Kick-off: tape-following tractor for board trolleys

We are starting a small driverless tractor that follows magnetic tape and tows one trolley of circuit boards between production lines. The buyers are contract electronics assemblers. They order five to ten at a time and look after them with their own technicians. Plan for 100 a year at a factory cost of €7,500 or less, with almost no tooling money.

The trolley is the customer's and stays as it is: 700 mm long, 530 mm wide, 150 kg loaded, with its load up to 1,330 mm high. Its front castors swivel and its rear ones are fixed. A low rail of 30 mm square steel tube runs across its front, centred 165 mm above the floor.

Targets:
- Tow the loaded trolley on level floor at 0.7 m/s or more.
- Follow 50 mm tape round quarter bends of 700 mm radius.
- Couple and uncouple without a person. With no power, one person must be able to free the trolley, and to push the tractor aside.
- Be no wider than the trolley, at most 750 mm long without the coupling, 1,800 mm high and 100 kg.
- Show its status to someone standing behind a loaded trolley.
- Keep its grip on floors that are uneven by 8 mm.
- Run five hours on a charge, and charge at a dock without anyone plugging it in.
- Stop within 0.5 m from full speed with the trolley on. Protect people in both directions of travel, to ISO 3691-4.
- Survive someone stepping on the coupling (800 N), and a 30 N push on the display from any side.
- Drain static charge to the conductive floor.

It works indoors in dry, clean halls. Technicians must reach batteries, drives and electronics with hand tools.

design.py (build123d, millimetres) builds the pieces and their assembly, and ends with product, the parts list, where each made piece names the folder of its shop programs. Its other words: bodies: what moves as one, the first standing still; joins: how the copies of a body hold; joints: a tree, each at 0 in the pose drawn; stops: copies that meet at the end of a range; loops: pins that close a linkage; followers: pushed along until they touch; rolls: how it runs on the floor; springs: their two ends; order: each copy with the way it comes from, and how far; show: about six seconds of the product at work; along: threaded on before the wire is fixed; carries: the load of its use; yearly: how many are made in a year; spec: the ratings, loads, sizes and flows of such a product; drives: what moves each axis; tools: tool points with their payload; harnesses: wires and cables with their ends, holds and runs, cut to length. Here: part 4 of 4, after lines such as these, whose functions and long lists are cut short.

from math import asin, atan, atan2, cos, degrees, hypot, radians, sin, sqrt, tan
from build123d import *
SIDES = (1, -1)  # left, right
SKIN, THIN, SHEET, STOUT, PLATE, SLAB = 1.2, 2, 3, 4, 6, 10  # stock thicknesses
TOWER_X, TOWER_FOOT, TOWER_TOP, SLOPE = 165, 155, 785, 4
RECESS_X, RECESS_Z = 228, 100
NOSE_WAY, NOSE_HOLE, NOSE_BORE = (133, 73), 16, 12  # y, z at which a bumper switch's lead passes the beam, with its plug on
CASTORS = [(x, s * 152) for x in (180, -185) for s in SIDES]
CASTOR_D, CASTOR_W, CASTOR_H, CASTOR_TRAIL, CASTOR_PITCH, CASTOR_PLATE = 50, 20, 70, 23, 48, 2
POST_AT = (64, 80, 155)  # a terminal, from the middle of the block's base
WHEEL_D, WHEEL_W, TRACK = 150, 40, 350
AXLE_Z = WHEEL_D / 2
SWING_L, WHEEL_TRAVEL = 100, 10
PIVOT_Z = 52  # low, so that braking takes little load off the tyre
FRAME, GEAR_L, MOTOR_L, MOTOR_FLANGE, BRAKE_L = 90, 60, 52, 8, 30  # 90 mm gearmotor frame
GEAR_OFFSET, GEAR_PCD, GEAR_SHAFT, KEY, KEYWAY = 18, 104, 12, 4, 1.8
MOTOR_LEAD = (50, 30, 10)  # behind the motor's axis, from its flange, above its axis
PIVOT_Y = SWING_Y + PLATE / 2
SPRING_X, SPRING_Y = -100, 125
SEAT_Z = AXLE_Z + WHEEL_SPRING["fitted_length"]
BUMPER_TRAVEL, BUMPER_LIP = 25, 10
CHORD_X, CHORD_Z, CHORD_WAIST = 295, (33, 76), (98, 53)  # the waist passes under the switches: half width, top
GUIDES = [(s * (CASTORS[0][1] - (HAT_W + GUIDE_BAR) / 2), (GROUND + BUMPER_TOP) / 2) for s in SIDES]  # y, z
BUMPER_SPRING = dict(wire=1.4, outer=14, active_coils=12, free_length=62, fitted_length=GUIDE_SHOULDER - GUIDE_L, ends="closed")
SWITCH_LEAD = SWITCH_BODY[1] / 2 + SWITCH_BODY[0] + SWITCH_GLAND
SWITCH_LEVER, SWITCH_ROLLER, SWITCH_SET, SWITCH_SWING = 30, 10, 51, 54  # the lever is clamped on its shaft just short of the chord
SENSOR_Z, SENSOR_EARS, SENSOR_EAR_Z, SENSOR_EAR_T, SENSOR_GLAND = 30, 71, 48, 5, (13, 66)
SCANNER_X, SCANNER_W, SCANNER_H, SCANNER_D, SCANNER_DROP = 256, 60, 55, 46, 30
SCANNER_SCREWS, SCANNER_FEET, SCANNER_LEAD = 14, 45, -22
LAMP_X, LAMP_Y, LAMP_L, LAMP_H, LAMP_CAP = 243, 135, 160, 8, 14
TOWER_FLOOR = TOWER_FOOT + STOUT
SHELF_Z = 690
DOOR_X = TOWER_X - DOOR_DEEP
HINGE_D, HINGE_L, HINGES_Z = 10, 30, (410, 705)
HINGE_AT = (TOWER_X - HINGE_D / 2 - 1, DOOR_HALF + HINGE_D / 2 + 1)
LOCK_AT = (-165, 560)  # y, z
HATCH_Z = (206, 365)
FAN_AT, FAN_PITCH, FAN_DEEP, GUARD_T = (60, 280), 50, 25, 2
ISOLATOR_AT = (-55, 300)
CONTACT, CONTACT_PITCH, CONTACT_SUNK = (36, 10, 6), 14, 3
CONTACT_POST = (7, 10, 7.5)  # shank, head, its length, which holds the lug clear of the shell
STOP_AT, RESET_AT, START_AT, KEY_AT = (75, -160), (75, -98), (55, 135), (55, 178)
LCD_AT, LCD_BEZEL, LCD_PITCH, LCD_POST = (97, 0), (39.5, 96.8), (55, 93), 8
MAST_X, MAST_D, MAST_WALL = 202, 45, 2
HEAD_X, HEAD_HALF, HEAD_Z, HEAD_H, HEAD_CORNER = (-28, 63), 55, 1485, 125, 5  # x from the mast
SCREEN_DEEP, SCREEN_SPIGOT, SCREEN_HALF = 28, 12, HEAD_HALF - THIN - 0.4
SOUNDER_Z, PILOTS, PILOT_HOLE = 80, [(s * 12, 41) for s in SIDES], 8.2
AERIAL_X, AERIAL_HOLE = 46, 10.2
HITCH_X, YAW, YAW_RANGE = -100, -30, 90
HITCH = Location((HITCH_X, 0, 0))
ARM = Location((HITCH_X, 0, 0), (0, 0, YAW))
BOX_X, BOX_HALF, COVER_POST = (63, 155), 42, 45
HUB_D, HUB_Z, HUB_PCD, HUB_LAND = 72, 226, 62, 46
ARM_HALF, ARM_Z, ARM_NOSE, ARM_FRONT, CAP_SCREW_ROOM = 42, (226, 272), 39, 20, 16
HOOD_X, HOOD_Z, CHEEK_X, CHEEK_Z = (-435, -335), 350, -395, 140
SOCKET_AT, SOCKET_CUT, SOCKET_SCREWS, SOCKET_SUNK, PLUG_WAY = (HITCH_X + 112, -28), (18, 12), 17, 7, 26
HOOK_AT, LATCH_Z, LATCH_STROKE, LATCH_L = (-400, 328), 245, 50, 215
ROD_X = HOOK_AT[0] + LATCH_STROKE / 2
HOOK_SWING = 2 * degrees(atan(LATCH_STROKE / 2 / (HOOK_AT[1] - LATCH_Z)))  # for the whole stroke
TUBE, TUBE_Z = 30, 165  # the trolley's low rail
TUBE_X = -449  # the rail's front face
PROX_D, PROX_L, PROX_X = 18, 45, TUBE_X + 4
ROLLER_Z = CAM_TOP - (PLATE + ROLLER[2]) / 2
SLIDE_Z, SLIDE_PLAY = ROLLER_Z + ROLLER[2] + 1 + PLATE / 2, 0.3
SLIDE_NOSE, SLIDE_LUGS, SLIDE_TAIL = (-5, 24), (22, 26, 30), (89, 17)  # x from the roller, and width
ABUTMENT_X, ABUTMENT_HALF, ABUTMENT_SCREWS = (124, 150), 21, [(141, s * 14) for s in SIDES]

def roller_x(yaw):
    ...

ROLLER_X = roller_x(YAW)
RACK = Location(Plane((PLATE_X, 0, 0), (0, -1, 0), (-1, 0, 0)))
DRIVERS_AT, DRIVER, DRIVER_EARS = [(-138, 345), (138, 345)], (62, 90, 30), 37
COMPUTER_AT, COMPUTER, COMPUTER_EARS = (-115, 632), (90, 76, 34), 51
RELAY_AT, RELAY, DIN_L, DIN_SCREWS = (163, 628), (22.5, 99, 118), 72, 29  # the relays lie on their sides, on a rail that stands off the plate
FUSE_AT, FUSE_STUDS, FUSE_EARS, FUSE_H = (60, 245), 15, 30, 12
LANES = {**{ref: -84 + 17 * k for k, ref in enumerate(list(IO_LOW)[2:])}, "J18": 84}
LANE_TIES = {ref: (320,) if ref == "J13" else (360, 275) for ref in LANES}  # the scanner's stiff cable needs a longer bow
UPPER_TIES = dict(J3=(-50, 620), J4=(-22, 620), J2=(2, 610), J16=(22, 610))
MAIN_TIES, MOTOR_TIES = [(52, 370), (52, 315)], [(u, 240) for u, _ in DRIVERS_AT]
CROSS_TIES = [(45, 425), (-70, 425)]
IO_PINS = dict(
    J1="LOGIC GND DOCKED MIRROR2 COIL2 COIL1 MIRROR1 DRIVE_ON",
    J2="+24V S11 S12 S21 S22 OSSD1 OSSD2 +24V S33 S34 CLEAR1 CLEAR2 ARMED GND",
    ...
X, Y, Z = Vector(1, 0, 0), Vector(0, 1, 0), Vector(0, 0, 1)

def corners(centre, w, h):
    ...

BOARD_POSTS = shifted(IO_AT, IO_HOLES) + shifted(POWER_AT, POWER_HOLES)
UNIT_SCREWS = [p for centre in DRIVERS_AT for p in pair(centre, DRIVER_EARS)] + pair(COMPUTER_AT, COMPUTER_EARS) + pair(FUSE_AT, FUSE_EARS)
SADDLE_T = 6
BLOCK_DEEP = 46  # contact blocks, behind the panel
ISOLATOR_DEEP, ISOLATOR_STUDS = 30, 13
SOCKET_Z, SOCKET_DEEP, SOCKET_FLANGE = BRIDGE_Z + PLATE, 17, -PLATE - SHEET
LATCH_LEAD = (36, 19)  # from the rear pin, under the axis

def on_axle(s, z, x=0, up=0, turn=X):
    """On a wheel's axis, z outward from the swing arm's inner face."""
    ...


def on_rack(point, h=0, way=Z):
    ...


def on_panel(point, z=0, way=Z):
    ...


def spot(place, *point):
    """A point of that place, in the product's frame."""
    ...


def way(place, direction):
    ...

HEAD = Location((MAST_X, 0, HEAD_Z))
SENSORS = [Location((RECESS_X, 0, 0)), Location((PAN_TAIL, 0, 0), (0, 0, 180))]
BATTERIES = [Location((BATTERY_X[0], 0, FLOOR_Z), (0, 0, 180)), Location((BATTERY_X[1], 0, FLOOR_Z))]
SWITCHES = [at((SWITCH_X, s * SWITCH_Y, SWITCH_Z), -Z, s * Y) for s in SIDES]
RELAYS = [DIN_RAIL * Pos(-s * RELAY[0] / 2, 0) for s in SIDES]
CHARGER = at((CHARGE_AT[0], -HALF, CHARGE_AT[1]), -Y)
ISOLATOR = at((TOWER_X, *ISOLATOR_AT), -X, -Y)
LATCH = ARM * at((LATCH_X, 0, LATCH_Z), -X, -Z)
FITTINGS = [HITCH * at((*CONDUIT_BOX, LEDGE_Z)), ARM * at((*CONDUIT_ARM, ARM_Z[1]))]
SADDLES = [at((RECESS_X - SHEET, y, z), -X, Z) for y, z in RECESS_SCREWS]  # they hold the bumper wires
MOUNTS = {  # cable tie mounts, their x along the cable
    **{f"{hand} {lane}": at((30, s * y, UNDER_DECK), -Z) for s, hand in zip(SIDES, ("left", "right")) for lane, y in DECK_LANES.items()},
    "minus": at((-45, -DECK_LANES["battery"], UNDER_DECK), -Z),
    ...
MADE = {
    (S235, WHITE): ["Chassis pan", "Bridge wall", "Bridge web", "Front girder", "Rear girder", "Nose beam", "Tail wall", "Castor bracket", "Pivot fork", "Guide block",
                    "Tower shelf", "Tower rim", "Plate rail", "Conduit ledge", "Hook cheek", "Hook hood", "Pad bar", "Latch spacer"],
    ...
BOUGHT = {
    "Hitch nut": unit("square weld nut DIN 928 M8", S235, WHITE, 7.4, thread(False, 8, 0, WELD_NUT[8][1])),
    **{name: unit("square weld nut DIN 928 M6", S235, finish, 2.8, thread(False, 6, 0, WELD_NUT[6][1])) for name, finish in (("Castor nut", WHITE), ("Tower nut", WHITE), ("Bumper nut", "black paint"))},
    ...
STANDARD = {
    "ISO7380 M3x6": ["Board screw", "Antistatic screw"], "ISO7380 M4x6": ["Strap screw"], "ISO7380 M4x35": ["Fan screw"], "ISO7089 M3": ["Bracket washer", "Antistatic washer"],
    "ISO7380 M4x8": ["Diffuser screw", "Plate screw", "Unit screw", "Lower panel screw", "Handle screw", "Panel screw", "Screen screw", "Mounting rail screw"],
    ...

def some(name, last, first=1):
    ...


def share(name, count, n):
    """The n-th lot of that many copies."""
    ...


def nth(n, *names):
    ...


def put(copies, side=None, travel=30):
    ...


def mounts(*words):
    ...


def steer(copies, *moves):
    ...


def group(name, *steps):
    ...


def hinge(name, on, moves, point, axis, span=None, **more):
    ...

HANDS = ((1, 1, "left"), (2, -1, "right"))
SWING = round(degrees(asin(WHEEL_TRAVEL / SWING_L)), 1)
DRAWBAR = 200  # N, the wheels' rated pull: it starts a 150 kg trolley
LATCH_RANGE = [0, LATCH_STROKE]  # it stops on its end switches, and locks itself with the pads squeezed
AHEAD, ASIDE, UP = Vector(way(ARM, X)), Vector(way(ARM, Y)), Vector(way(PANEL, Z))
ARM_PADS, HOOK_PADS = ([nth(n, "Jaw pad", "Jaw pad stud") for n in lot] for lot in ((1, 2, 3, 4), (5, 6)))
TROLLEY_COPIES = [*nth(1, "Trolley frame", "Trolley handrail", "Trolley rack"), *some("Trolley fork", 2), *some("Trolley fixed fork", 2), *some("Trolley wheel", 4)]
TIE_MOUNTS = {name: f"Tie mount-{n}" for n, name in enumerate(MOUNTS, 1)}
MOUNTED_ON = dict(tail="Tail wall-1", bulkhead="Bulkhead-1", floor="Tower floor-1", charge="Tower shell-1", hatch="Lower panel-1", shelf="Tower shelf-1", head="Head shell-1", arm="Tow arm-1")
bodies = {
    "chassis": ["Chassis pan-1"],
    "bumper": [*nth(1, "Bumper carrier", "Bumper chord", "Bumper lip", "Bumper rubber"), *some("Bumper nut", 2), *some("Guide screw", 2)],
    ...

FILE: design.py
joints = [
    hinge("hitch yaw", "chassis", "tow arm", (HITCH_X, 0, HUB_Z), Z, (-YAW_RANGE - YAW, YAW_RANGE - YAW), holds_by="load"),
    {"name": "centring slide", "type": "slide", "on": "chassis", "moves": "centring slide", "at": spot(HITCH, BOX_X[0], 0, SLIDE_Z), "axis": [1, 0, 0], "range": [round(roller_x(yaw) - ROLLER_X, 2) for yaw in (0, YAW_RANGE)]},
    hinge("centring roller", "centring slide", "centring roller", spot(HITCH, ROLLER_X, 0, ROLLER_Z), Z),
    hinge("hook", "tow arm", "hook", spot(ARM, HOOK_AT[0], 0, HOOK_AT[1]), ASIDE, [round(HOOK_SWING * end / LATCH_STROKE) for end in LATCH_RANGE]),
    hinge("actuator tilt", "tow arm", "actuator", spot(LATCH, 0, 0, 0), ASIDE, (-1, 1)),
    {"name": "latch", "type": "slide", "on": "actuator", "moves": "rod", "at": spot(LATCH, 0, 0, LATCH_L), "axis": list(-AHEAD), "range": LATCH_RANGE},
    {"name": "bumper", "type": "slide", "on": "chassis", "moves": "bumper", "at": [RECESS_X, *GUIDES[0]], "axis": [-1, 0, 0], "range": [0, BUMPER_TRAVEL]},
    hinge("door", "chassis", "door", (*HINGE_AT, HINGES_Z[0]), -Z, (0, 190), after={"door lock": 90}, lifts_off=True, holds_by="hand"),
    hinge("door lock", "door", "lock", (DOOR_X, *LOCK_AT), X, (0, 90), holds_by=["Lock barrel-1", "Lock plug-1"]),
]
stops = [{"joint": "hitch yaw", "at": -s * YAW_RANGE - YAW, "between": ["Tow arm-1", f"Yaw buffer-{n}"]} for n, s, _ in HANDS]
stops += [{"joint": "bumper", "at": 0, "between": ["Guide screw-1", "Guide block-1"]}, {"joint": "bumper", "at": BUMPER_TRAVEL, "between": ["Bumper chord-1", "Bumper buffer-1"]}]
springs = [{"copy": "Centring spring-1", "from": ["chassis", spot(HITCH, ABUTMENT_X[0], 0, SLIDE_Z)], "to": ["centring slide", spot(HITCH, ROLLER_X + SLIDE_LUGS[1], 0, SLIDE_Z)]}]
followers = [{"joint": "centring slide", "between": ["Roller outer-1", "Centring cam-1"], "toward": -1}]
drives = [{"joint": "latch", "by": ["Latch actuator-1", "Latch rod-1"], "rated": 500, "peak": 600, "speed": 15, "brake": True}]

# Welds are MIG on the chassis, arms and hitch, stitched on the bumper, TIG, ground flush, on covers, tower and head, and projection welds under the nuts.
# Screws in drive modules, castors, straps, bumper, tower foot, mast and hitch get medium threadlocker, which isn't listed as a join
joins = [
    *[[c, "Chassis pan-1", "weld"] for c in (*nth(1, "Hitch bridge", "Bridge wall", "Bridge web", "Bulkhead", "Nose beam"), *some("Castor bracket", 4), *some("Pivot fork", 2))],
    *[[a, b, "weld"] for a in some("Front girder", 2) for b in nth(1, "Chassis pan", "Bridge wall", "Bulkhead")],
    *[[a, b, "weld"] for a in some("Rear girder", 2) for b in nth(1, "Chassis pan", "Hitch bridge")],
    *[[c, f"{sheet}-1", "weld"] for name, count, sheet in (("Guide block", 2, "Bulkhead"), ("Latch spacer", 2, "Tow arm"), ("Stop plate", 2, "Hitch base"), ("Hitch nut", 4, "Hitch bridge"), ("Tower nut", 6, "Bulkhead")) for c in some(name, count)],
    *[[c, f"Castor bracket-{n}", "weld"] for n in range(1, 5) for c in share("Castor nut", 4, n)],
    *[[c, f"{sheet}-1", "press"] for copies, sheet in ((some("Skirt nut", 6), "Chassis pan"), (some("Skirt nut", 8, 7), "Tail wall"), (some("Back nut", 4), "Tower back"), (some("Rim nut", 4), "Tower rim"),
                                                           (some("Relay bracket nut", 2), "Relay bracket")) for c in copies],
    *[[a, b, "weld"] for a in some("Hook cheek", 2) for b in nth(1, "Tow arm", "Hook hood", "Pad bar")],
    *[[c, "Tower shell-1", "weld"] for c in (*nth(1, "Tower back", "Tower floor", "Tower shelf", "Tower rim"), *some("Plate rail", 2))],
    *[[f"{a}-1", f"{b}-1", "weld"] for a, b in (("Deck top", "Deck skirt"), ("Bumper chord", "Bumper carrier"), ("Bumper lip", "Bumper carrier"), ("Mast", "Head floor"), ("Head shell", "Head floor"), ("Head top", "Head shell"),
                                                 ("Hitch post", "Hitch base"), ("Guide plate", "Hitch base"), ("Conduit ledge", "Guide plate"), ("Hook hood", "Tow arm"), ("Bridge wall", "Hitch bridge"), ("Bridge web", "Hitch bridge"), ("Bridge web", "Bridge wall"), ("Trolley handrail", "Trolley frame"))],
    *[[c, "Electronics plate-1", "press"] for c in (*some("Board standoff", len(BOARD_POSTS)), *some("Plate nut", len(UNIT_SCREWS) + 2))],
    *[[c, "Button panel-1", "press"] for c in some("Display standoff", 4)],
    *[[TIE_MOUNTS[name], MOUNTED_ON.get(name.split()[0], "Hitch bridge-1"), "glue"] for name in MOUNTS],
    ["Bumper rubber-1", "Bumper carrier-1", "glue"], ["Mast collar-1", "Button panel-1", "glue"], ["Door foam-1", "Service door-1", "glue"],
    ["Release cotter-1", "Release pin-1", "snap"], ["Isolator key-1", "Isolator-1", "press"],
]
for n, s, hand in HANDS:
    bodies[f"{hand} swing arm"] = [*nth(n, "Swing arm", "Pivot boss", "Spring shoe", "Bearing housing", "Gearhead", "Drive motor", "Motor brake"), *share("Pivot bush", 2, n), *share("Housing screw", 4, n), *share("Wheel bearing outer", 2, n), *share("Gearmotor screw", 4, n)]
    bodies[f"{hand} wheel"] = [*nth(n, "Wheel shaft", "Bearing spacer", "Shaft circlip", "Wheel hub", "Tyre", "Gearhead shaft", "Shaft key"), *share("Wheel bearing inner", 2, n), *share("Wheel screw", 4, n)]
    bodies[f"{hand} switch lever"] = [f"Switch lever-{n}"]
    joints += [hinge(f"{hand} suspension", "chassis", f"{hand} swing arm", (SWING_L, s * PIVOT_Y, PIVOT_Z), Y, (-SWING, SWING)),
               hinge(f"{hand} wheel", f"{hand} swing arm", f"{hand} wheel", (0, s * TRACK / 2, AXLE_Z), Y),
               hinge(f"{hand} bumper switch", "chassis", f"{hand} switch lever", spot(SWITCHES[n - 1], 0, 0, 0), s * Z, (0, SWITCH_SWING))]
    stops += [{"joint": f"{hand} suspension", "at": e * SWING, "between": [f"Spring shoe-{n}", f"Stop ring-{n + e + 1}"]} for e in SIDES]
    springs += [{"copy": f"Wheel spring-{n}", "from": [f"{hand} swing arm", [SPRING_X, s * SPRING_Y, AXLE_Z]], "to": ["chassis", [SPRING_X, s * SPRING_Y, SEAT_Z]]},
                {"copy": f"Bumper spring-{n}", "from": ["bumper", [CHORD_X, *GUIDES[n - 1]]], "to": ["chassis", [CHORD_X - BUMPER_SPRING["fitted_length"], *GUIDES[n - 1]]]}]
    followers.append({"joint": f"{hand} bumper switch", "between": [f"Switch lever-{n}", "Bumper chord-1"], "toward": -1})
    drives.append({"joint": f"{hand} wheel", "by": nth(n, "Gearhead", "Gearhead shaft"), "rated": 8, "peak": 10, "speed": 600, "brake": True})
    joins += [*[[f"{a}-{n}", f"{b}-{n}", how] for a, b, how in (("Pivot boss", "Swing arm", "weld"), ("Spring shoe", "Swing arm", "weld"), ("Guide block", "Castor bracket", "weld"), ("Tyre", "Wheel hub", "glue"))],
              *[[c, f"{seat}-{n}", "press"] for name, seat in (("Pivot bush", "Pivot boss"), ("Wheel bearing inner", "Wheel shaft"), ("Rail nut", "Plate rail")) for c in share(name, 2, n)],
              *[[f"{a}-{n}", f"{b}-1", how] for a, b, how in (("Bumper nut", "Bumper chord", "weld"), ("Hinge pin", "Tower back", "weld"), ("Hinge socket", "Service door", "weld"), ("Hook plate", "Hook boss", "weld"), ("Hook plate", "Jaw bar", "weld"),
                                                              ("Hook bush", "Hook boss", "press"), ("Hitch bearing outer", "Hitch hub", "press"), ("Bumper buffer", "Nose beam", "glue"),
                                                              ("Safety relay", "Mounting rail", "snap"), ("Rail end clamp", "Mounting rail", "clamp"))],
              *[[f"Stop ring-{k}", f"Spring bolt-{n}", "press"] for k in (n, n + 2)]]
for n, (x, y) in enumerate(CASTORS, 1):
    bodies[f"castor fork {n}"], bodies[f"castor wheel {n}"] = [f"Castor fork-{n}"], [f"Castor wheel-{n}"]
    joints += [hinge(f"castor swivel {n}", "chassis", f"castor fork {n}", (x, y, CASTOR_H), Z), hinge(f"castor wheel {n}", f"castor fork {n}", f"castor wheel {n}", (x - CASTOR_TRAIL, y, CASTOR_D / 2), Y)]


def drive_module(n, s, hand):
    out, (inner, outer) = s * Y, [nth(k, "Wheel bearing outer", "Wheel bearing inner") for k in (2 * n - 1, 2 * n)]
    return [
        group(f"{hand} gearmotor", put(nth(n, "Gearhead", "Gearhead shaft", "Drive motor", "Motor brake")), put(f"Shaft key-{n}", Z, 20)),
        group(f"{hand} tyre", put(f"Wheel hub-{n}"), put(f"Tyre-{n}", -out, 50)),
        group(f"{hand} shaft", put(f"Wheel shaft-{n}"), put(outer, -out, 50), put(f"Bearing spacer-{n}", -out)),  # each bearing is pressed by its inner ring
        group(f"{hand} module", put(f"Swing arm-{n}"), put(f"Pivot boss-{n}", out), put(f"Spring shoe-{n}", -out), put(f"Pivot bush-{2 * n - 1}", Y), put(f"Pivot bush-{2 * n}", -Y),
              put(f"Bearing housing-{n}", out), put(share("Housing screw", 4, n), out, 50), put(f"@{hand} shaft", out, 50), put(inner, -out), put(f"Shaft circlip-{n}", -out),
              put(f"@{hand} gearmotor", -out, 80), put(share("Gearmotor screw", 4, n), -out, 160)),
        steer(f"@{hand} module", 58 * Z, 230 * out),
        put(f"Pivot pin-{n}", out, 110), put(f"Pivot clip-{n}", Z), put(f"Spring bolt-{n}", -Z, 160), put(f"@{hand} tyre", out, 70), put(share("Wheel screw", 4, n), out),
    ]


def guide_sensor(n, out):
    return [group(f"guide sensor {n}", put(f"Sensor bracket-{n}"), put(f"Guide sensor-{n}", out), put(share("Sensor screw", 2, n), out)),
            put(f"@guide sensor {n}", -Z, 70), put(share("Bracket washer", 2, n), out, 60), put(share("Bracket screw", 2, n), out, 60)]


order = [
    group("bridge", put("Hitch bridge-1"), put(some("Hitch nut", 4), -Z, 180), put("Bridge web-1", X, 140), put("Bridge wall-1", X)),
    group("bulkhead", put("Bulkhead-1"), put(some("Tower nut", 6), -Z, 130)),
    *[group(f"castor bracket {n}", put(f"Castor bracket-{n}"), put(share("Castor nut", 4, n), Z)) for n in range(1, 5)],
    put("Chassis pan-1"), *[steer(share("Skirt nut", 3, n), -10 * s * Y, 120 * Z) for n, s, _ in HANDS], put(some("Pivot fork", 2), Z, 130), *[put(f"@castor bracket {n}", Z, 130) for n in range(1, 5)],
    put("@bridge", Z, 130), put("@bulkhead", Z, 130), put(some("Guide block", 2), X, 45), put("Nose beam-1", Z, 100), put(some("Front girder", 2) + some("Rear girder", 2), Z, 180),
    put("Hitch socket-1", -Z), put(some("Socket screw", 2), Z), steer(mounts("left", "wing"), -10 * Z, 130 * Y), steer(mounts("right", "minus"), -10 * Z, -130 * Y),
    steer(mounts("bulkhead front"), 8 * X, 90 * Z),
    *[put(nth(n, "Castor plate", "Castor fork", "Castor wheel"), -Z, 60) for n in range(1, 5)], put(some("Castor screw", 16), -Z, 80),
    *guide_sensor(1, X),
    *[put(nth(n, "Bumper switch", "Switch lever"), X) for n in (1, 2)], put(some("Switch screw", 4), X), put(some("Nose grommet", 2) + some("Bumper buffer", 2), X, 40),
    group("bumper", put("Bumper chord-1"), put(some("Bumper nut", 2), X), put("Bumper carrier-1", X), put("Bumper lip-1", -X), put("Bumper rubber-1", X, 40)),
    put(some("Bumper spring", 2), X), put("@bumper", X), *[steer(f"Guide screw-{n}", -140 * X, 150 * Z) for n, s, _ in HANDS],
    put(some("Spring nut", 2), Z), put(some("Stop ring", 2), Z),
    *[step for hand in HANDS for step in drive_module(*hand)],
    put(some("Stop ring", 4, 3), Z, 90), put(some("Wheel spring", 2), Z, 110), put(some("Spring seat", 2), Z, 80), put(some("Spring nut", 4, 3), Z), put(some("Spring nut", 6, 5), Z),
    put("Light diffuser-1", Z, 70), put(some("Diffuser screw", 2), Z), steer(some("Tie saddle", 2), -70 * X, 110 * Z), put(some("Recess screw", 2), X),
    *[group(f"rail {n}", put(f"Plate rail-{n}"), put(share("Rail nut", 2, n), X)) for n in (1, 2)],
    group("rim", put("Tower rim-1"), put(some("Rim nut", 4), -UP)),
    group("back", put("Tower back-1"), put(some("Back nut", 4), X)),
    group("tower", put("Tower shell-1"), put("@rail 1", -X, 100), put("@rail 2", -X, 100), put("Tower shelf-1", -X, 150), put("Tower floor-1", -X, 150), put("@rim", Z), put("@back", -X), put(some("Hinge pin", 2), -X),
          put(some("Grommet", 2), Z), steer(mounts("floor"), 20 * Z, -90 * X), steer(mounts("charge"), 50 * Y, -90 * X), steer(mounts("shelf"), 20 * Z, -150 * X), *[steer(c, 100 * Z, -130 * X) for c in ("Laser scanner-1", "Scanner bracket-1", some("Scanner screw", 2) + some("Scanner foot screw", 2))],
          *[put([f"Light bar-{n}", *share("Light bar cap", 2, n)], -Z) for n in (1, 2)], put(some("Light bar screw", 4), -Z),
          put("Charge block-1", -Y), steer(some("Charge block screw", 2), 50 * Y, -130 * X), put(some("Charge contact", 2), -Y), *[steer(some(name, 2), 50 * Y, -130 * X) for name in ("Contact post", "Contact screw")],
          steer("Mast foot-1", 2 * Z, -80 * X), put(some("Mast foot screw", 4), -Z)),
    put("@tower", Z, 90), *[steer(share("Tower screw", 3, n), 60 * Z, -30 * s * Y, -70 * X) for n, s, _ in HANDS],
    group("relay bracket", put("Relay bracket-1"), put(some("Relay bracket nut", 2), -Y)),
    group("electronics", put("Electronics plate-1"), put(some("Board standoff", len(BOARD_POSTS)) + some("Plate nut", len(UNIT_SCREWS) + 2), X),
          put([*nth(1, "IO board", "Power board", "Computer", "Main fuse"), *some("Motor driver", 2)], -X), put("@relay bracket", -X), put(some("Board screw", len(BOARD_POSTS)) + some("Unit screw", len(UNIT_SCREWS) + 2), -X, 45),
          put("Mounting rail-1", Y), put(some("Mounting rail screw", 2), Y)),
    put("@electronics", -X, 100), put(some("Plate screw", 4), -X, 100),
    put("Rail end clamp-1", -X, 90), *[put(c, Y) for c in some("Safety relay", 2)], put("Rail end clamp-2", -X, 40),
    group("hub", put("Hitch hub-1"), put(nth(1, "Hitch bearing outer", "Hitch bearing inner"), -Z), *[put(c, Z) for c in some("Hitch shim", 2)],
          put(nth(2, "Hitch bearing outer", "Hitch bearing inner"), Z), put("Centring cam-1", -Z), put(some("Cam screw", 3), -Z)),
    group("slide", put("Centring slide-1"), put("Roller washer-1", -Z), put(nth(1, "Roller inner", "Roller outer"), -Z), put("Roller screw-1", -Z)),
    group("hitch", put("Hitch base-1"), put("Hitch post-1", Z), put(["Guide plate-1", *some("Stop plate", 2)], Z, 60), put("Conduit ledge-1", X), put("Conduit fitting-1", Z), steer("Fitting nut-1", -6 * Z, 60 * X),
          put("@hub", Z, 60), put("Post cap-1", Z), put("Post screw-1", Z), put("@slide", X, 70), put("Centring spring-1", X, 70), put("Spring abutment-1", X, 40), put(some("Abutment screw", 2) + some("Cover post", 2), Z, 60)),
    put("@hitch", Z, 80), put(some("Hitch screw", 4), Z, 70), *[put(nth(n, "Yaw buffer", "Yaw buffer stud"), -X) for n in (1, 2)],
    steer("Battery-1", 233 * Z, -65 * X, -300 * Y), put("Battery-2", -X, 180), put("Battery strap-1", Z, 60), put("Battery strap-2", -X, 130),
    *[put(share("Strap screw", 2, n), s * Y, 120) for n, s, _ in HANDS],
    group("tail", put("Tail wall-1"), put(some("Skirt nut", 8, 7), X, 50), put(mounts("tail"), -X), *guide_sensor(2, -X), put("Antistatic strap-1", -X), put("Antistatic washer-1", -X), put("Antistatic screw-1", -X)),
    put("@tail", -X, 40), *[put(share(name, 2, n), s * Y, 12) for n, s, _ in HANDS for name in ("Tail wall washer", "Tail wall screw")], put(some("Terminal screw", 6, 5), -X, 110),
    group("panel", put("Button panel-1"), put(some("Display standoff", 4), UP), put(nth(1, "Display board", "Display screen"), -UP), put(some("Display screw", 4), -UP),
          put(nth(1, "Stop button body", "Stop button head"), UP), *[put(nth(n, "Push button body", "Push button cap"), UP) for n in (1, 2)], put(nth(1, "Key switch body", "Key switch barrel"), UP),
          put(some("Ring nut", 4), -UP), put(["Stop contacts-1", *some("Push button contacts", 2), "Key switch contacts-1"], -UP), put("Mast collar-1", Z)),
    put("@panel", Z, 60), put(some("Panel screw", 4), UP),
    group("mast", put("Head floor-1"), put("Mast-1", -Z), put("Head shell-1", Z), put("Head top-1", Z), steer(mounts("head"), -10 * Y, -70 * X), put("Aerial-1", -Z), put("Aerial nut-1", Z, 12),
          put(["Sounder-1", *some("Pilot lamp", 2)], X), put(["Ring nut-5", *some("Pilot lamp nut", 2)], -X, 100)),
    put("@mast", Z, 120), put(some("Mast set screw", 2), -X),
    put(nth(1, "Touch screen", "Touch screen glass"), -X), *[put(share("Screen screw", 2, n), s * Y) for n, s, _ in HANDS],
    group("door", put("Service door-1"), put(some("Hinge socket", 2), Y), put(nth(1, "Lock barrel", "Lock plug"), -X), put("Lock nut-1", X), put("Door handle-1", -X), put(some("Handle screw", 2), X), put("Door foam-1", X)),
    {**steer("@door", 17 * Z, 30 * Y), "turn": {"at": [*HINGE_AT, 0], "axis": [0, 0, -1], "angle": 90}},
    steer("Lock cam-1", 8 * X, 40 * Y, -270 * Z, -40 * X),  # it is fitted with the door open
    group("lower panel", put("Lower panel-1"), put(nth(1, "Fan", "Fan rotor"), X), put(some("Fan screw", 4), -X, 40), put("Finger guard-1", X), put(some("Fan nut", 4), X), put("Isolator-1", X), put("Isolator nut-1", -X), put("Isolator key-1", -X),
          put(mounts("hatch"), X), put(some("Terminal screw", 8, 7), X)),
    put("@lower panel", -X, 45), put(some("Lower panel screw", 4), -X),
    put(some("Terminal screw", 4), Z),  # the batteries are connected last
    group("deck cover", put("Deck skirt-1"), put("Deck top-1", Z)),
    put("@deck cover", -X, 600), *[put(share("Skirt screw", 3, n), s * Y) for n, s, _ in HANDS], put(some("Skirt screw", 8, 7), -X),
    group("latch", put("Hook boss-1"), *[put(f"Hook plate-{n}", s * ASIDE) for n, s, _ in HANDS], put("Jaw bar-1", -Z, 50), *[put(f"Hook bush-{n}", s * ASIDE) for n, s, _ in HANDS], *[put(pad, AHEAD) for pad in HOOK_PADS],
          put(some("Jaw pad nut", 2), -AHEAD), put(nth(1, "Latch actuator", "Latch rod"), AHEAD, 40), put("Rod pin-1", -ASIDE, 60), put("Pin clip-2", -Z)),
    group("arm", put("Tow arm-1"), put(some("Latch spacer", 2), -Z, 40), put(some("Hook cheek", 2), -AHEAD), put("Hook hood-1", Z, 90), put("Pad bar-1", -AHEAD), *[put(pad, -AHEAD) for pad in ARM_PADS],
          put("Trolley sensor-1", -AHEAD, 50), put("Trolley sensor nut-1", AHEAD, 50),
          steer(mounts("arm"), -8 * ASIDE, -40 * Z), put("Conduit fitting-2", Z), put("Fitting nut-2", -Z, 50), put("@latch", -AHEAD, 310), put("Arm pin-1", -ASIDE, 90), put("Pin clip-1", -Z), put(nth(1, "Release pin", "Release ring"), ASIDE, 100), put("Release cotter-1", -AHEAD)),
    put("@arm", Z, 60), put(some("Hub screw", 4), Z),
    put("Hitch cover-1", Z, 70), put(some("Cover screw", 2), Z),
    put(TROLLEY_COPIES, -Z, 50),  # the robot backs up to it with the hook raised
]

# ---------------------------------------------------------------- wiring
# Rails
#   VBAT    two 12 V blocks in series, main fuse 20 A, isolator: 24 V, 14 A on AWG12
#   VLEFT, VRIGHT    for each wheel a soft-start transistor, two force-guided relays and a 7.5 A fuse in series: 24 V, 5.5 A, 10 A peak
#   CHARGE    side contacts, fuse 15 A, ideal diode: 29 V, 12 A on AWG14. The contacts are dead off the dock, and a flat battery charges with the key off.
#   LOGIC, +24V    fuse 4 A: 24 V, 3 A, of which 1.5 A pass the key switch at "run"
#   SAFE24    LOGIC through the third contact of safety relay 2: 1.5 A. It feeds the drivers' ENABLE, the hook's VLATCH and BRAKE.
#   BRAKE    SAFE24 through the parking transistor, or LOGIC through the key switch at "push", with all drives dead; resettable fuse 1.1 A: 0.6 A
#   AUX24    +24V through a 1.1 A resettable fuse: 0.8 A
#   +12V, +5V    converters on the IO board: 2 A and 1 A
# Loads
#   Wheel motors, Hall encoders: their drivers, "motor" harnesses; power by "driver supply"; logic supply, commands, ENABLE and speed limits by "driver bus"
#   Brakes: BRAKE, by a branch of each "motor" harness to the IO board. They have no connection with the drivers, so a rolling motor can't hold them off.
#   Latch actuator, its open and shut signals, trolley sensor: DRV8871 on VLATCH and three inputs, "Hitch feed" and "Tow arm"
#   Stop button, reset, start, key, display: "Panel"; bumper switches and light bars: "bumper" and "nose"; scanner, guide sensors, fan: their own cables
#   Touch screen, sounder, pilot lamps: "Mast"
# Stop circuit
#   Safety relay 1, reset by hand: the stop button and either bumper switch break both its channels. Its third contact is ARMED: once that has dropped, the controller waits for Start.
#   Safety relay 2, which restarts by itself: the scanner's two outputs reach it through relay 1's contacts, and its start loop runs through the break contacts of K1 to K4.
#   When it drops, the drivers are disabled, the brakes set, the hook stops and K1 to K4 cut both wheels, whatever the controller does. Nothing bridges their contacts.
#   FAST and BEND, each with its complement, choose the scanner's field; a pair that agrees trips it. The same two wires set both drivers' speed limit, and are read back.
#   FAST: travel field, 0.72 m/s. BEND: bend field, 0.5 m/s. Neither: docking field, 0.15 m/s.
#   Nothing looks backward: the drivers reverse only at 0.15 m/s and with 130 N, and only while HOOK_OPEN is on; the sounder is on, and pick-up stations are kept clear of people.


def end(copy, by, place, point, out, row=None, **more):
    return {"on": copy, "by": by, "at": spot(place, *point), "out": way(place, out), **({} if row is None else {"row": way(place, row)}), **more}


def terminals(copy, by, place, out, pins):
    middle = sum((Vector(p) for p in pins.values()), Vector()) / len(pins)
    return end(copy, by, place, middle, out, pins={name: spot(place, *p) for name, p in pins.items()})


def socket(ref, board="IO board-1", keyed="like housings have the same job and pin order, and may change places", **more):
    return {"board": board, "ref": ref, "keyed": keyed, **more}


def inline(by, point, out, row, mate, **more):
    return {"by": by, "at": list(point), "out": list(out), "row": list(row), "mates": mate, **more}


def mount(name):
    return {"tie": TIE_MOUNTS[name], "at": spot(MOUNTS[name], 0, 0, 8.5), "along": way(MOUNTS[name], X)}


def bridge_tie(point, direction=Z):
    return {"tie": "Electronics plate-1", "at": spot(RACK, *point, 4), "along": list(direction)}


def lane(ref):
    return {name: bridge_tie((LANES[ref], z)) for name, z in zip(("upper", "lower"), LANE_TIES[ref])}


def colour(net):
    return "black" if net == "GND" else "red" if net in ("+24V", "+12V", "+5V", "AUX24", "LOGIC", "SAFE24") else "green" if net.endswith("_A") else "yellow" if net.endswith("_B") else "white"


def leads(ref, *ends, size="AWG22", amps=0.2):
    """A wire from each pin of a socket on the IO board."""
    return [[net, f"io.{pin}", to, f"{size} {colour(net)}", amps if net in ("LOGIC", "SAFE24", "+24V", "+12V", "GND", "LATCH_A", "LATCH_B") else 0.2] for pin, (net, to) in enumerate(zip(IO_PINS[ref].split(), ends), 1)]


def straight(name, count):
    return [f"{name}.{pin}" for pin in range(1, count + 1)]


def harness(name, after, ends, holds, runs, **conductors):
    return {"name": name, "after": after, "ends": ends, "holds": holds, "runs": runs, **conductors}


def sleeved(*via, cover="sleeve"):
    return {"via": list(via), "cover": cover}


def data_cable(name, ref, far, holds, *via):
    cores = [[net, str(pin), str(pin), shade, 0.3] for pin, (net, shade) in enumerate(zip(IO_PINS[ref].split(), ("brown", "white", "green", "yellow", "grey", "pink", "blue", "red", "black")), 1)]
    cable = {"kind": f"{len(cores)}x0.14 screened cable", "d": {4: 3.8, 7: 5.2, 9: 5.7}[len(cores)], "from": "io", "to": "unit", "cores": cores}
    return harness(name, WIRED, {"io": socket(ref), "unit": far}, holds, [["io", *via, "unit"]], cables=[cable])


def battery_post(n, side):
    place = BATTERIES[n - 1]
    return end(f"Battery-{n}", "ring M6", place, (POST_AT[0], side * POST_AT[1], POST_AT[2]), side * Y, Z, after="Terminal screw-1")


def fuse_stud(side):
    return end("Main fuse-1", "ring M6", on_rack(FUSE_AT), (side * FUSE_STUDS, 0, FUSE_H), -side * Y, Z)


def isolator_stud(side):
    return end("Isolator-1", "ring M6", ISOLATOR, (side * ISOLATOR_STUDS, 0, -ISOLATOR_DEEP), Y, -Z)


WIRED, POWER, HEAVY = "Terminal screw-5", "Power board-1", "AWG12 silicone"
HATCH_WIRED, HATCH_ON = "Terminal screw-7", "Lower panel screw-1"  # the lower panel is wired on the bench, and plugged in from the door
ISOLATOR_PLUG = (TOWER_X + ISOLATOR_DEEP + 2, ISOLATOR_AT[0], HATCH_Z[1] + 10)
GENDERS = "the battery's socket has pins, the charger's has sleeves"
HITCH_NETS = IO_PINS["J8"].split()
MOTOR_CORES = [*[(net, "AWG18 flex " + shade, 5.5) for net, shade in (("U", "blue"), ("V", "violet"), ("W", "grey"))],
               *[(net, "AWG26 flex " + shade, 0.05) for net, shade in (("HALL_5V", "red"), ("HALL_0V", "black"), ("HALL_U", "white"), ("HALL_V", "green"), ("HALL_W", "yellow"))]]
RELAY_ROWS = [(u, RELAY[2] - back) for back in (38, 22) for u in (-7.5, -2.5, 2.5, 7.5)]
RELAY_PINS = dict(top1="A1 S11 S12 S21 S22 13 23 33", foot1="S33 S34 14 24 34 A2", top2="A1 S12 S22 13 23 33", foot2="S33 S34 14 24 34 A2")


def relay_row(row):
    n, side = int(row[-1]), 1 if row.startswith("top") else -1
    return terminals(f"Safety relay-{n}", "ferrule", RELAYS[n - 1], side * Y, {name: (u, side * RELAY[1] / 2, h) for name, (u, h) in zip(RELAY_PINS[row].split(), RELAY_ROWS)})


def relay_harness(name, n, ref, *runs):
    rows = {row: f"{row}{n}" for row in ("top", "foot")}
    return harness(name, WIRED, {"io": socket(ref), **{row: relay_row(key) for row, key in rows.items()}}, {"tie": bridge_tie(UPPER_TIES[ref])}, list(runs),
                   wires=leads(ref, *[f"{row}.{pin}" for row, key in rows.items() for pin in RELAY_PINS[key].split()], amps=1.5 if "SAFE24" in IO_PINS[ref] else 0.2))


def contacts(copy, point, count=2):
    return terminals(copy, "ferrule", on_panel(point), -Z, {str(pin): (x, y, -BLOCK_DEEP) for pin, (y, x) in enumerate(corners((0, 0), 12, 24)[:count], 1)})


harnesses = [
    harness("Battery link", WIRED, {"front": battery_post(1, -1), "rear": battery_post(2, 1)}, {"deck": mount("left battery")},
            [["front", 72, [62, 114, 188], "deck", 152, [-80, 114, 190], "rear"]], wires=[["MIDDLE", "front.1", "rear.1", f"{HEAVY} blue", 14]]),
    harness("Battery plus", WIRED, {"post": battery_post(1, 1), "fuse": fuse_stud(1)}, {"floor": mount("floor plus")},
            [["post", 150, [92, -114, 185], [140, -114, 178], "floor", 100, "fuse"]], wires=[["PLUS", "post.1", "fuse.1", f"{HEAVY} red", 14]]),
    harness("Isolator", HATCH_WIRED, {"plug": inline("Powerpole 2", ISOLATOR_PLUG, -Z, -Y, "Main supply.plug", after=HATCH_ON), "in": isolator_stud(-1), "out": isolator_stud(1)}, {},
            [["plug", 52, "in"], ["plug", 52, "out"]], wires=[["FUSED", "plug.1", "in.1", f"{HEAVY} red", 14], ["VBAT", "plug.2", "out.1", f"{HEAVY} red", 14]]),
    harness("Main supply", WIRED, {"board": socket("J1", POWER, GENDERS), "plug": inline("Powerpole 2", ISOLATOR_PLUG, Z, -Y, "Isolator.plug", after=HATCH_ON), "fuse": fuse_stud(-1), "post": battery_post(2, -1)},
            {"upper": bridge_tie(MAIN_TIES[0]), "lower": bridge_tie(MAIN_TIES[1]), "deck": mount("right battery"), "rear": mount("minus")},
            [["board", 118, "upper", 56, "lower", 325, [226, -80, 262], [220, -104, 228], [170, -120, 191], "deck", 77, "rear", 78, [-82, -114, 189], "post"], ["upper", 110, [220, -40, 410], "plug"], ["lower", 63, "fuse"]],
            wires=[["GND", "board.1", "post.1", f"{HEAVY} black", 14], ["VBAT", "board.2", "plug.2", f"{HEAVY} red", 14], ["FUSED", "fuse.1", "plug.1", f"{HEAVY} red", 14]]),
    harness("Charging", WIRED, {"board": socket("J4", POWER, GENDERS), **{name: end(f"Contact screw-{n}", "ring M4", CHARGER, (0, s * CONTACT_PITCH / 2, -CONTACT_POST[2]), -X, -Z) for (n, s, _), name in zip(HANDS, ("plus", "minus"))}},
            {"high": mount("charge high"), "low": mount("charge low")}, [["board", 100, "high", 92, "low", 80, "plus"], ["low", 95, "minus"]],
            wires=[["CHARGE", "board.2", "plus.1", "AWG14 silicone red", 12], ["GND", "board.1", "minus.1", "AWG14 silicone black", 12]]),
    harness("Board link", WIRED, {"io": socket("J1"), "power": socket("J5", POWER)}, {}, [["io", 65, "power"]], wires=leads("J1", *straight("power", 8), size="AWG20", amps=3)),
    relay_harness("Stop relay", 1, "J2", ["io", 90, "tie", 170, [222, -44, 684], [217, -58, 712], "top"], ["io", 115, [205, -45, 556], "foot"]),
    relay_harness("Scanner relay", 2, "J16", ["io", 90, "tie", 170, [202, -44, 684], [195, -58, 712], "top"], ["io", 100, [192, -50, 545], "foot"]),
    harness("Computer", WIRED, {"io": socket("J5"), "unit": end("Computer-1", "pluggable 3.81 4", on_rack(COMPUTER_AT), (-17, -COMPUTER[1] / 2, 20), -Y, X)}, {},
            [sleeved("io", 60, "unit", cover="twisted")], wires=leads("J5", *straight("unit", 4), amps=0.7)),
    harness("Fan", HATCH_WIRED, {"io": socket("J14", after=HATCH_ON), "fan": end("Fan-1", "lead", Pos(TOWER_X, *FAN_AT), (20, 19, 30), Z, Y)}, {"hatch": mount("hatch")},
            [["io", 140, "hatch", 55, "fan"]], wires=leads("J14", *straight("fan", 2), size="AWG24")),
    data_cable("Scanner", "J13", end("Laser scanner-1", "lead", Pos(SCANNER_X, 0, TOWER_FLOOR), (SCANNER_LEAD, 0, SCANNER_H), Z, Y), lane("J13"), 175, "upper", 110),
    data_cable("Front guide sensor", "J10", end("Guide sensor-1", "lead", SENSORS[0], (PLATE + SENSOR_GLAND[0], 0, SENSOR_GLAND[1]), Z, Y), {**lane("J10"), "wall": mount("bulkhead front")},
               130, "upper", 87, "lower", 325, [222, 115, 225], [200, 153, 175], [200, 153, 135], [207, 128, 97], [227, 104, 87], "wall", 85),
    data_cable("Rear guide sensor", "J9", end("Guide sensor-2", "lead", SENSORS[1], (PLATE + SENSOR_GLAND[0], 0, SENSOR_GLAND[1]), Z, Y), {**lane("J9"), "deck": mount("left signal"), "wing": mount("wing"), "tail": mount("tail")},
               130, "upper", 87, "lower", 290, [225, 112, 205], [165, 122, 190], "deck", 86, "wing", 285, [-130, 125, 190], [-215, 125, 130], [-257, 110, 93], "tail", 85),
    harness("Panel", WIRED,
            {"io": socket("J3"), "stop": contacts("Stop contacts-1", STOP_AT, 4), "reset": contacts("Push button contacts-1", RESET_AT), "start": contacts("Push button contacts-2", START_AT), "key": contacts("Key switch contacts-1", KEY_AT, 4),
             "lcd": end("Display board-1", "JST XH 4", on_panel(LCD_AT, -LCD_POST), (-16, 42, -6), Y, X)},
            {"tie": bridge_tie(UPPER_TIES["J3"]), "fork": {"at": [238, 72, 690], "along": [0, 0, 1]}, "left": mount("shelf left"), "right": mount("shelf right")},
            [sleeved("io", 100, "tie", 80, "fork", cover="spiral"), ["fork", 120, "start"], ["fork", 150, [225, 150, 700], "key"], ["fork", 130, "lcd"], ["fork", 85, [262, 66, 712], "left", 82, "right", 105, "reset"], ["right", 150, [255, -135, 705], "stop"]],
            wires=leads("J3", *straight("stop", 4), *straight("reset", 2), *straight("start", 2), *straight("key", 4), *straight("lcd", 4), amps=1.5)),
    harness("Mast", "Mast set screw-1",
            {"io": socket("J4"), "screen": end("Touch screen-1", "JST XH 4", HEAD, (HEAD_X[0] + SCREEN_SPIGOT, 0, 100), X, Y), "horn": end("Sounder-1", "ferrule", HEAD, (HEAD_X[1] - 22, 0, SOUNDER_Z), -X, Y, pitch=8),
             **{f"lamp{n}": end(f"Pilot lamp-{n}", "lead", HEAD, (HEAD_X[1] - 18, *point), -X, Z, pitch=3) for n, point in enumerate(PILOTS, 1)}},
            {"tie": bridge_tie(UPPER_TIES["J4"]), "head": mount("head")},
            [sleeved("io", 100, "tie", 950, [MAST_X + 4, 6, SHELF_Z], [MAST_X, 6, 800], [MAST_X, 6, HEAD_Z - 10], "head", cover="twisted"), ["head", 125, "screen"], ["head", 80, "horn"], ["head", 60, "lamp1"], ["head", 85, "lamp2"]],
            wires=leads("J4", *straight("screen", 4), *straight("horn", 2), *straight("lamp1", 2), *straight("lamp2", 2), size="AWG24")),
    harness("Aerial", "Mast set screw-1", {"radio": end("Computer-1", "SMA", on_rack(COMPUTER_AT), (COMPUTER[0] / 2, 10, 24), X), "aerial": end("Aerial-1", "lead", HEAD, (AERIAL_X, 0, 12), Z)}, {},
            [["radio", 990, [208, 12, 652], [MAST_X - 4, -6, SHELF_Z + 10], [MAST_X, -6, HEAD_Z], [MAST_X + 22, -2, HEAD_Z + 36], "aerial"]], cables=[{"kind": "coax RG174", "d": 2.8, "from": "radio", "to": "aerial"}]),
    harness("Hitch feed", WIRED, {"io": socket("J8"), "socket": end("Hitch socket-1", "lead", Pos(*SOCKET_AT, SOCKET_Z), (0, 0, -SOCKET_DEEP), -Z, X, pitch=2)}, {**lane("J8"), "deck": mount("right signal")},
            [sleeved("io", 115, "upper", 87, "lower", 365, [243, -60, 200], [215, -122, 180], [150, -127, 186], "deck", 145, [-2, -100, 186], [6, -50, 168], "socket")], wires=leads("J8", *straight("socket", 8), amps=0.9)),
    harness("Tow arm", "Hub screw-1",
            {"plug": end("Hitch socket-1", "Micro-Fit 2x4", Pos(*SOCKET_AT, SOCKET_Z), (0, 0, 0), Z, X, fitted_in_place=True), "latch": end("Latch actuator-1", "lead", LATCH, (LATCH_LEAD[1], 0, LATCH_LEAD[0]), Z, Y, pitch=2),
             "sensor": end("Trolley sensor-1", "lead", ARM, (PROX_X + PROX_L, 0, TUBE_Z), X, Y, pitch=2)},
            {**{name: {"by": f"Conduit fitting-{n}", "at": spot(FITTINGS[n - 1], 0, 0, 8), "along": [0, 0, 1]} for n, name in ((1, "box"), (2, "arm"))}, **{f"tie{n}": mount(f"arm {n}") for n in (1, 2, 3)}},
            [["plug", 68, "box"], sleeved("box", 240, [-97, 9, 342], "arm", cover="conduit 12"), ["arm", 90, "tie1", 95, "tie2", 87, "tie3", 125, spot(ARM, -350, 20, 195), "sensor"], ["tie2", 100, spot(ARM, -250, 16, 224), "latch"]],
            wires=[[net, f"plug.{pin}", to, f"AWG22 flex {colour(net)}", 0.9] for pin, (net, to) in enumerate(zip(HITCH_NETS, straight("latch", 5) + straight("sensor", 3)), 1)]),
    harness("Left driver supply", WIRED, {"board": socket("J2", POWER), "unit": end("Motor driver-1", "pluggable 5.08 2", on_rack(DRIVERS_AT[0]), (16, DRIVER[1] / 2, 15), Y, X)}, {name: bridge_tie(point, Y) for name, point in zip(("right", "left"), CROSS_TIES)},
            [sleeved("board", 110, [200, -88, 432], "right", 117, "left", 70, "unit", cover="twisted")], wires=[["VLEFT", "board.1", "unit.1", "AWG14 red", 5.5], ["GND", "board.2", "unit.2", "AWG14 black", 5.5]]),
    harness("Right driver supply", WIRED, {"board": socket("J3", POWER), "unit": end("Motor driver-2", "pluggable 5.08 2", on_rack(DRIVERS_AT[1]), (16, DRIVER[1] / 2, 15), Y, X)}, {},
            [sleeved("board", 90, "unit", cover="twisted")], wires=[["VRIGHT", "board.1", "unit.1", "AWG14 red", 5.5], ["GND", "board.2", "unit.2", "AWG14 black", 5.5]]),
    data_cable("Left driver bus", "J6", end("Motor driver-1", "pluggable 3.81 7", on_rack(DRIVERS_AT[0]), (-16, 0, DRIVER[2]), Z, X), {}, 175),
    data_cable("Right driver bus", "J7", end("Motor driver-2", "pluggable 3.81 7", on_rack(DRIVERS_AT[1]), (-16, 0, DRIVER[2]), Z, X), {}, 230),
]

for (n, s, hand), ref, brake, drop, reach in zip(HANDS, ("J11", "J12"), ("J17", "J18"), (135, 165), (120, 150)):
    motor, plug, loop = on_axle(s, -GEAR_L, 0, GEAR_OFFSET, -X), (222, s * 176, 182), IO_PINS[ref].split()[:4]
    harnesses += [
        harness(f"{hand.title()} motor", WIRED,
                {"driver": end(f"Motor driver-{n}", "Mini-Fit 2x4", on_rack(DRIVERS_AT[n - 1]), (0, -DRIVER[1] / 2, 15), -Y, X), "io": socket(brake),
                 "motor": end(f"Drive motor-{n}", "lead", motor, (MOTOR_LEAD[0], s * MOTOR_LEAD[2], -MOTOR_LEAD[1]), s * Y, Z, pitch=1.5)},
                {**lane(brake), "fork": bridge_tie(MOTOR_TIES[n - 1]), "floor": mount(f"floor motor {hand}"), "deck": mount(f"{hand} motor")},
                [sleeved("driver", 52, "fork", 112, "floor", 152, "deck", 195, [-25, s * 122, 188], [-50, s * 66, 155], "motor", cover="braid"), ["io", reach, "upper", 87, "lower", 85, "fork"]],
                wires=[[f"{hand.upper()}_{net}", f"driver.{pin}", f"motor.{pin}", size, amps] for pin, (net, size, amps) in enumerate(MOTOR_CORES, 1)]
                + [[net, f"io.{pin}", f"motor.{len(MOTOR_CORES) + pin}", f"AWG24 flex {shade}", 0.3] for pin, (net, shade) in enumerate(zip(IO_PINS[brake].split(), ("orange", "brown")), 1)]),
        harness(f"{hand.title()} nose", WIRED,
                {"io": socket(ref), "plug": inline("Micro-Fit 2x2", plug, X, Y, f"{hand.title()} bumper.plug"), "lamp": end(f"Light bar-{n}", "JST PH 2", Pos(LAMP_X, s * LAMP_Y, TOWER_FOOT), (0, 0, 6), Z, Y)},
                {**lane(ref), "floor": mount(f"floor {hand}")}, [["io", 115, "upper", 87, "lower", drop, "floor", 110, [256, s * 150, 176], "plug"], ["floor", 55, "lamp"]],
                wires=leads(ref, *straight("plug", 4), *straight("lamp", 2), size="AWG24")),
        harness(f"{hand.title()} bumper", WIRED,  # the switch's own lead, whose plug passes both grommets
                {"plug": inline("Micro-Fit 2x2", plug, -X, Y, f"{hand.title()} nose.plug"), "switch": end(f"Bumper switch-{n}", "lead", SWITCHES[n - 1], (SWITCH_LEAD, 0, 0), X, Z, pitch=1.5)},
                {"wall": {"tie": f"Tie saddle-{n}", "at": spot(SADDLES[n - 1], 0, 0, SADDLE_T + 6), "along": list(Z)}},
                [["plug", 100, [200, s * 163, 176], [202, s * 159, 150], "wall", 160, [226, s * 188, 82], [244, s * 152, 78], [256, s * NOSE_WAY[0], NOSE_WAY[1]], "switch"]],
                wires=[[net, f"plug.{pin}", f"switch.{pin}", "AWG24 white", 0.2] for pin, net in enumerate(loop, 1)]),
    ]

product = {
    "name": "Tape-guided trolley-towing AGV",
    "yearly": 100,
    "pieces": {**{name: {"folder": name.lower().replace(" ", "_"), "material": material, "finish": finish} for (material, finish), names in MADE.items() for name in names},
               **BOUGHT, **{name: {"bought": size} for size, names in STANDARD.items() for name in names}},
    "bodies": bodies,
    "joins": joins,
    "joints": joints,
    "stops": stops,
    "loops": [{"between": ["rod", "hook"], "at": spot(ARM, ROD_X, 0, LATCH_Z), "axis": list(ASIDE)}],
    "followers": followers,
    "springs": springs,
    "drives": drives,
    "rolls": {"along": [1, 0, 0], "wheels": [[f"{hand} wheel", f"Tyre-{n}"] for n, _, hand in HANDS] + [[f"castor wheel {n}", f"Castor wheel-{n}"] for n in range(1, 5)]},
    "carries": [{"on": [rubber for rubber, _ in HOOK_PADS], "newtons": DRAWBAR, "way": list(-AHEAD)}],
    "tools": [{"on": "Jaw bar-1", "at": spot(ARM, TUBE_X - TUBE, 0, TUBE_Z), "payload_kg": 20}],
    "harnesses": harnesses,
    "order": order,
    "show": [{"move": {"latch": LATCH_RANGE[1]}, "seconds": 1}, {"move": {"latch": 0}, "seconds": 1}, {"move": {"roll": 350, "hitch yaw": -2 * YAW}, "seconds": 2}, {"move": {"roll": 600, "hitch yaw": -YAW}, "seconds": 1.5},
             {"move": {"latch": LATCH_RANGE[1]}, "seconds": 1}],
    "spec": {
        "grams": 75000,
        "volts": 24, "watts": 340,
        "loads": [{"on": "Tow arm-1", "newtons": 800, "way": [0, 0, -1], "at": spot(ARM, HOOD_X[1] + 10, 0, ARM_Z[1])}],  # someone steps on the arm
        "work": [{"drive": "latch", "by": "motor", "out": "hook", "travel": round(HOOK_SWING) - 1, "newtons": DRAWBAR * (HOOK_AT[1] - TUBE_Z), "rated": 500}],
    },
}
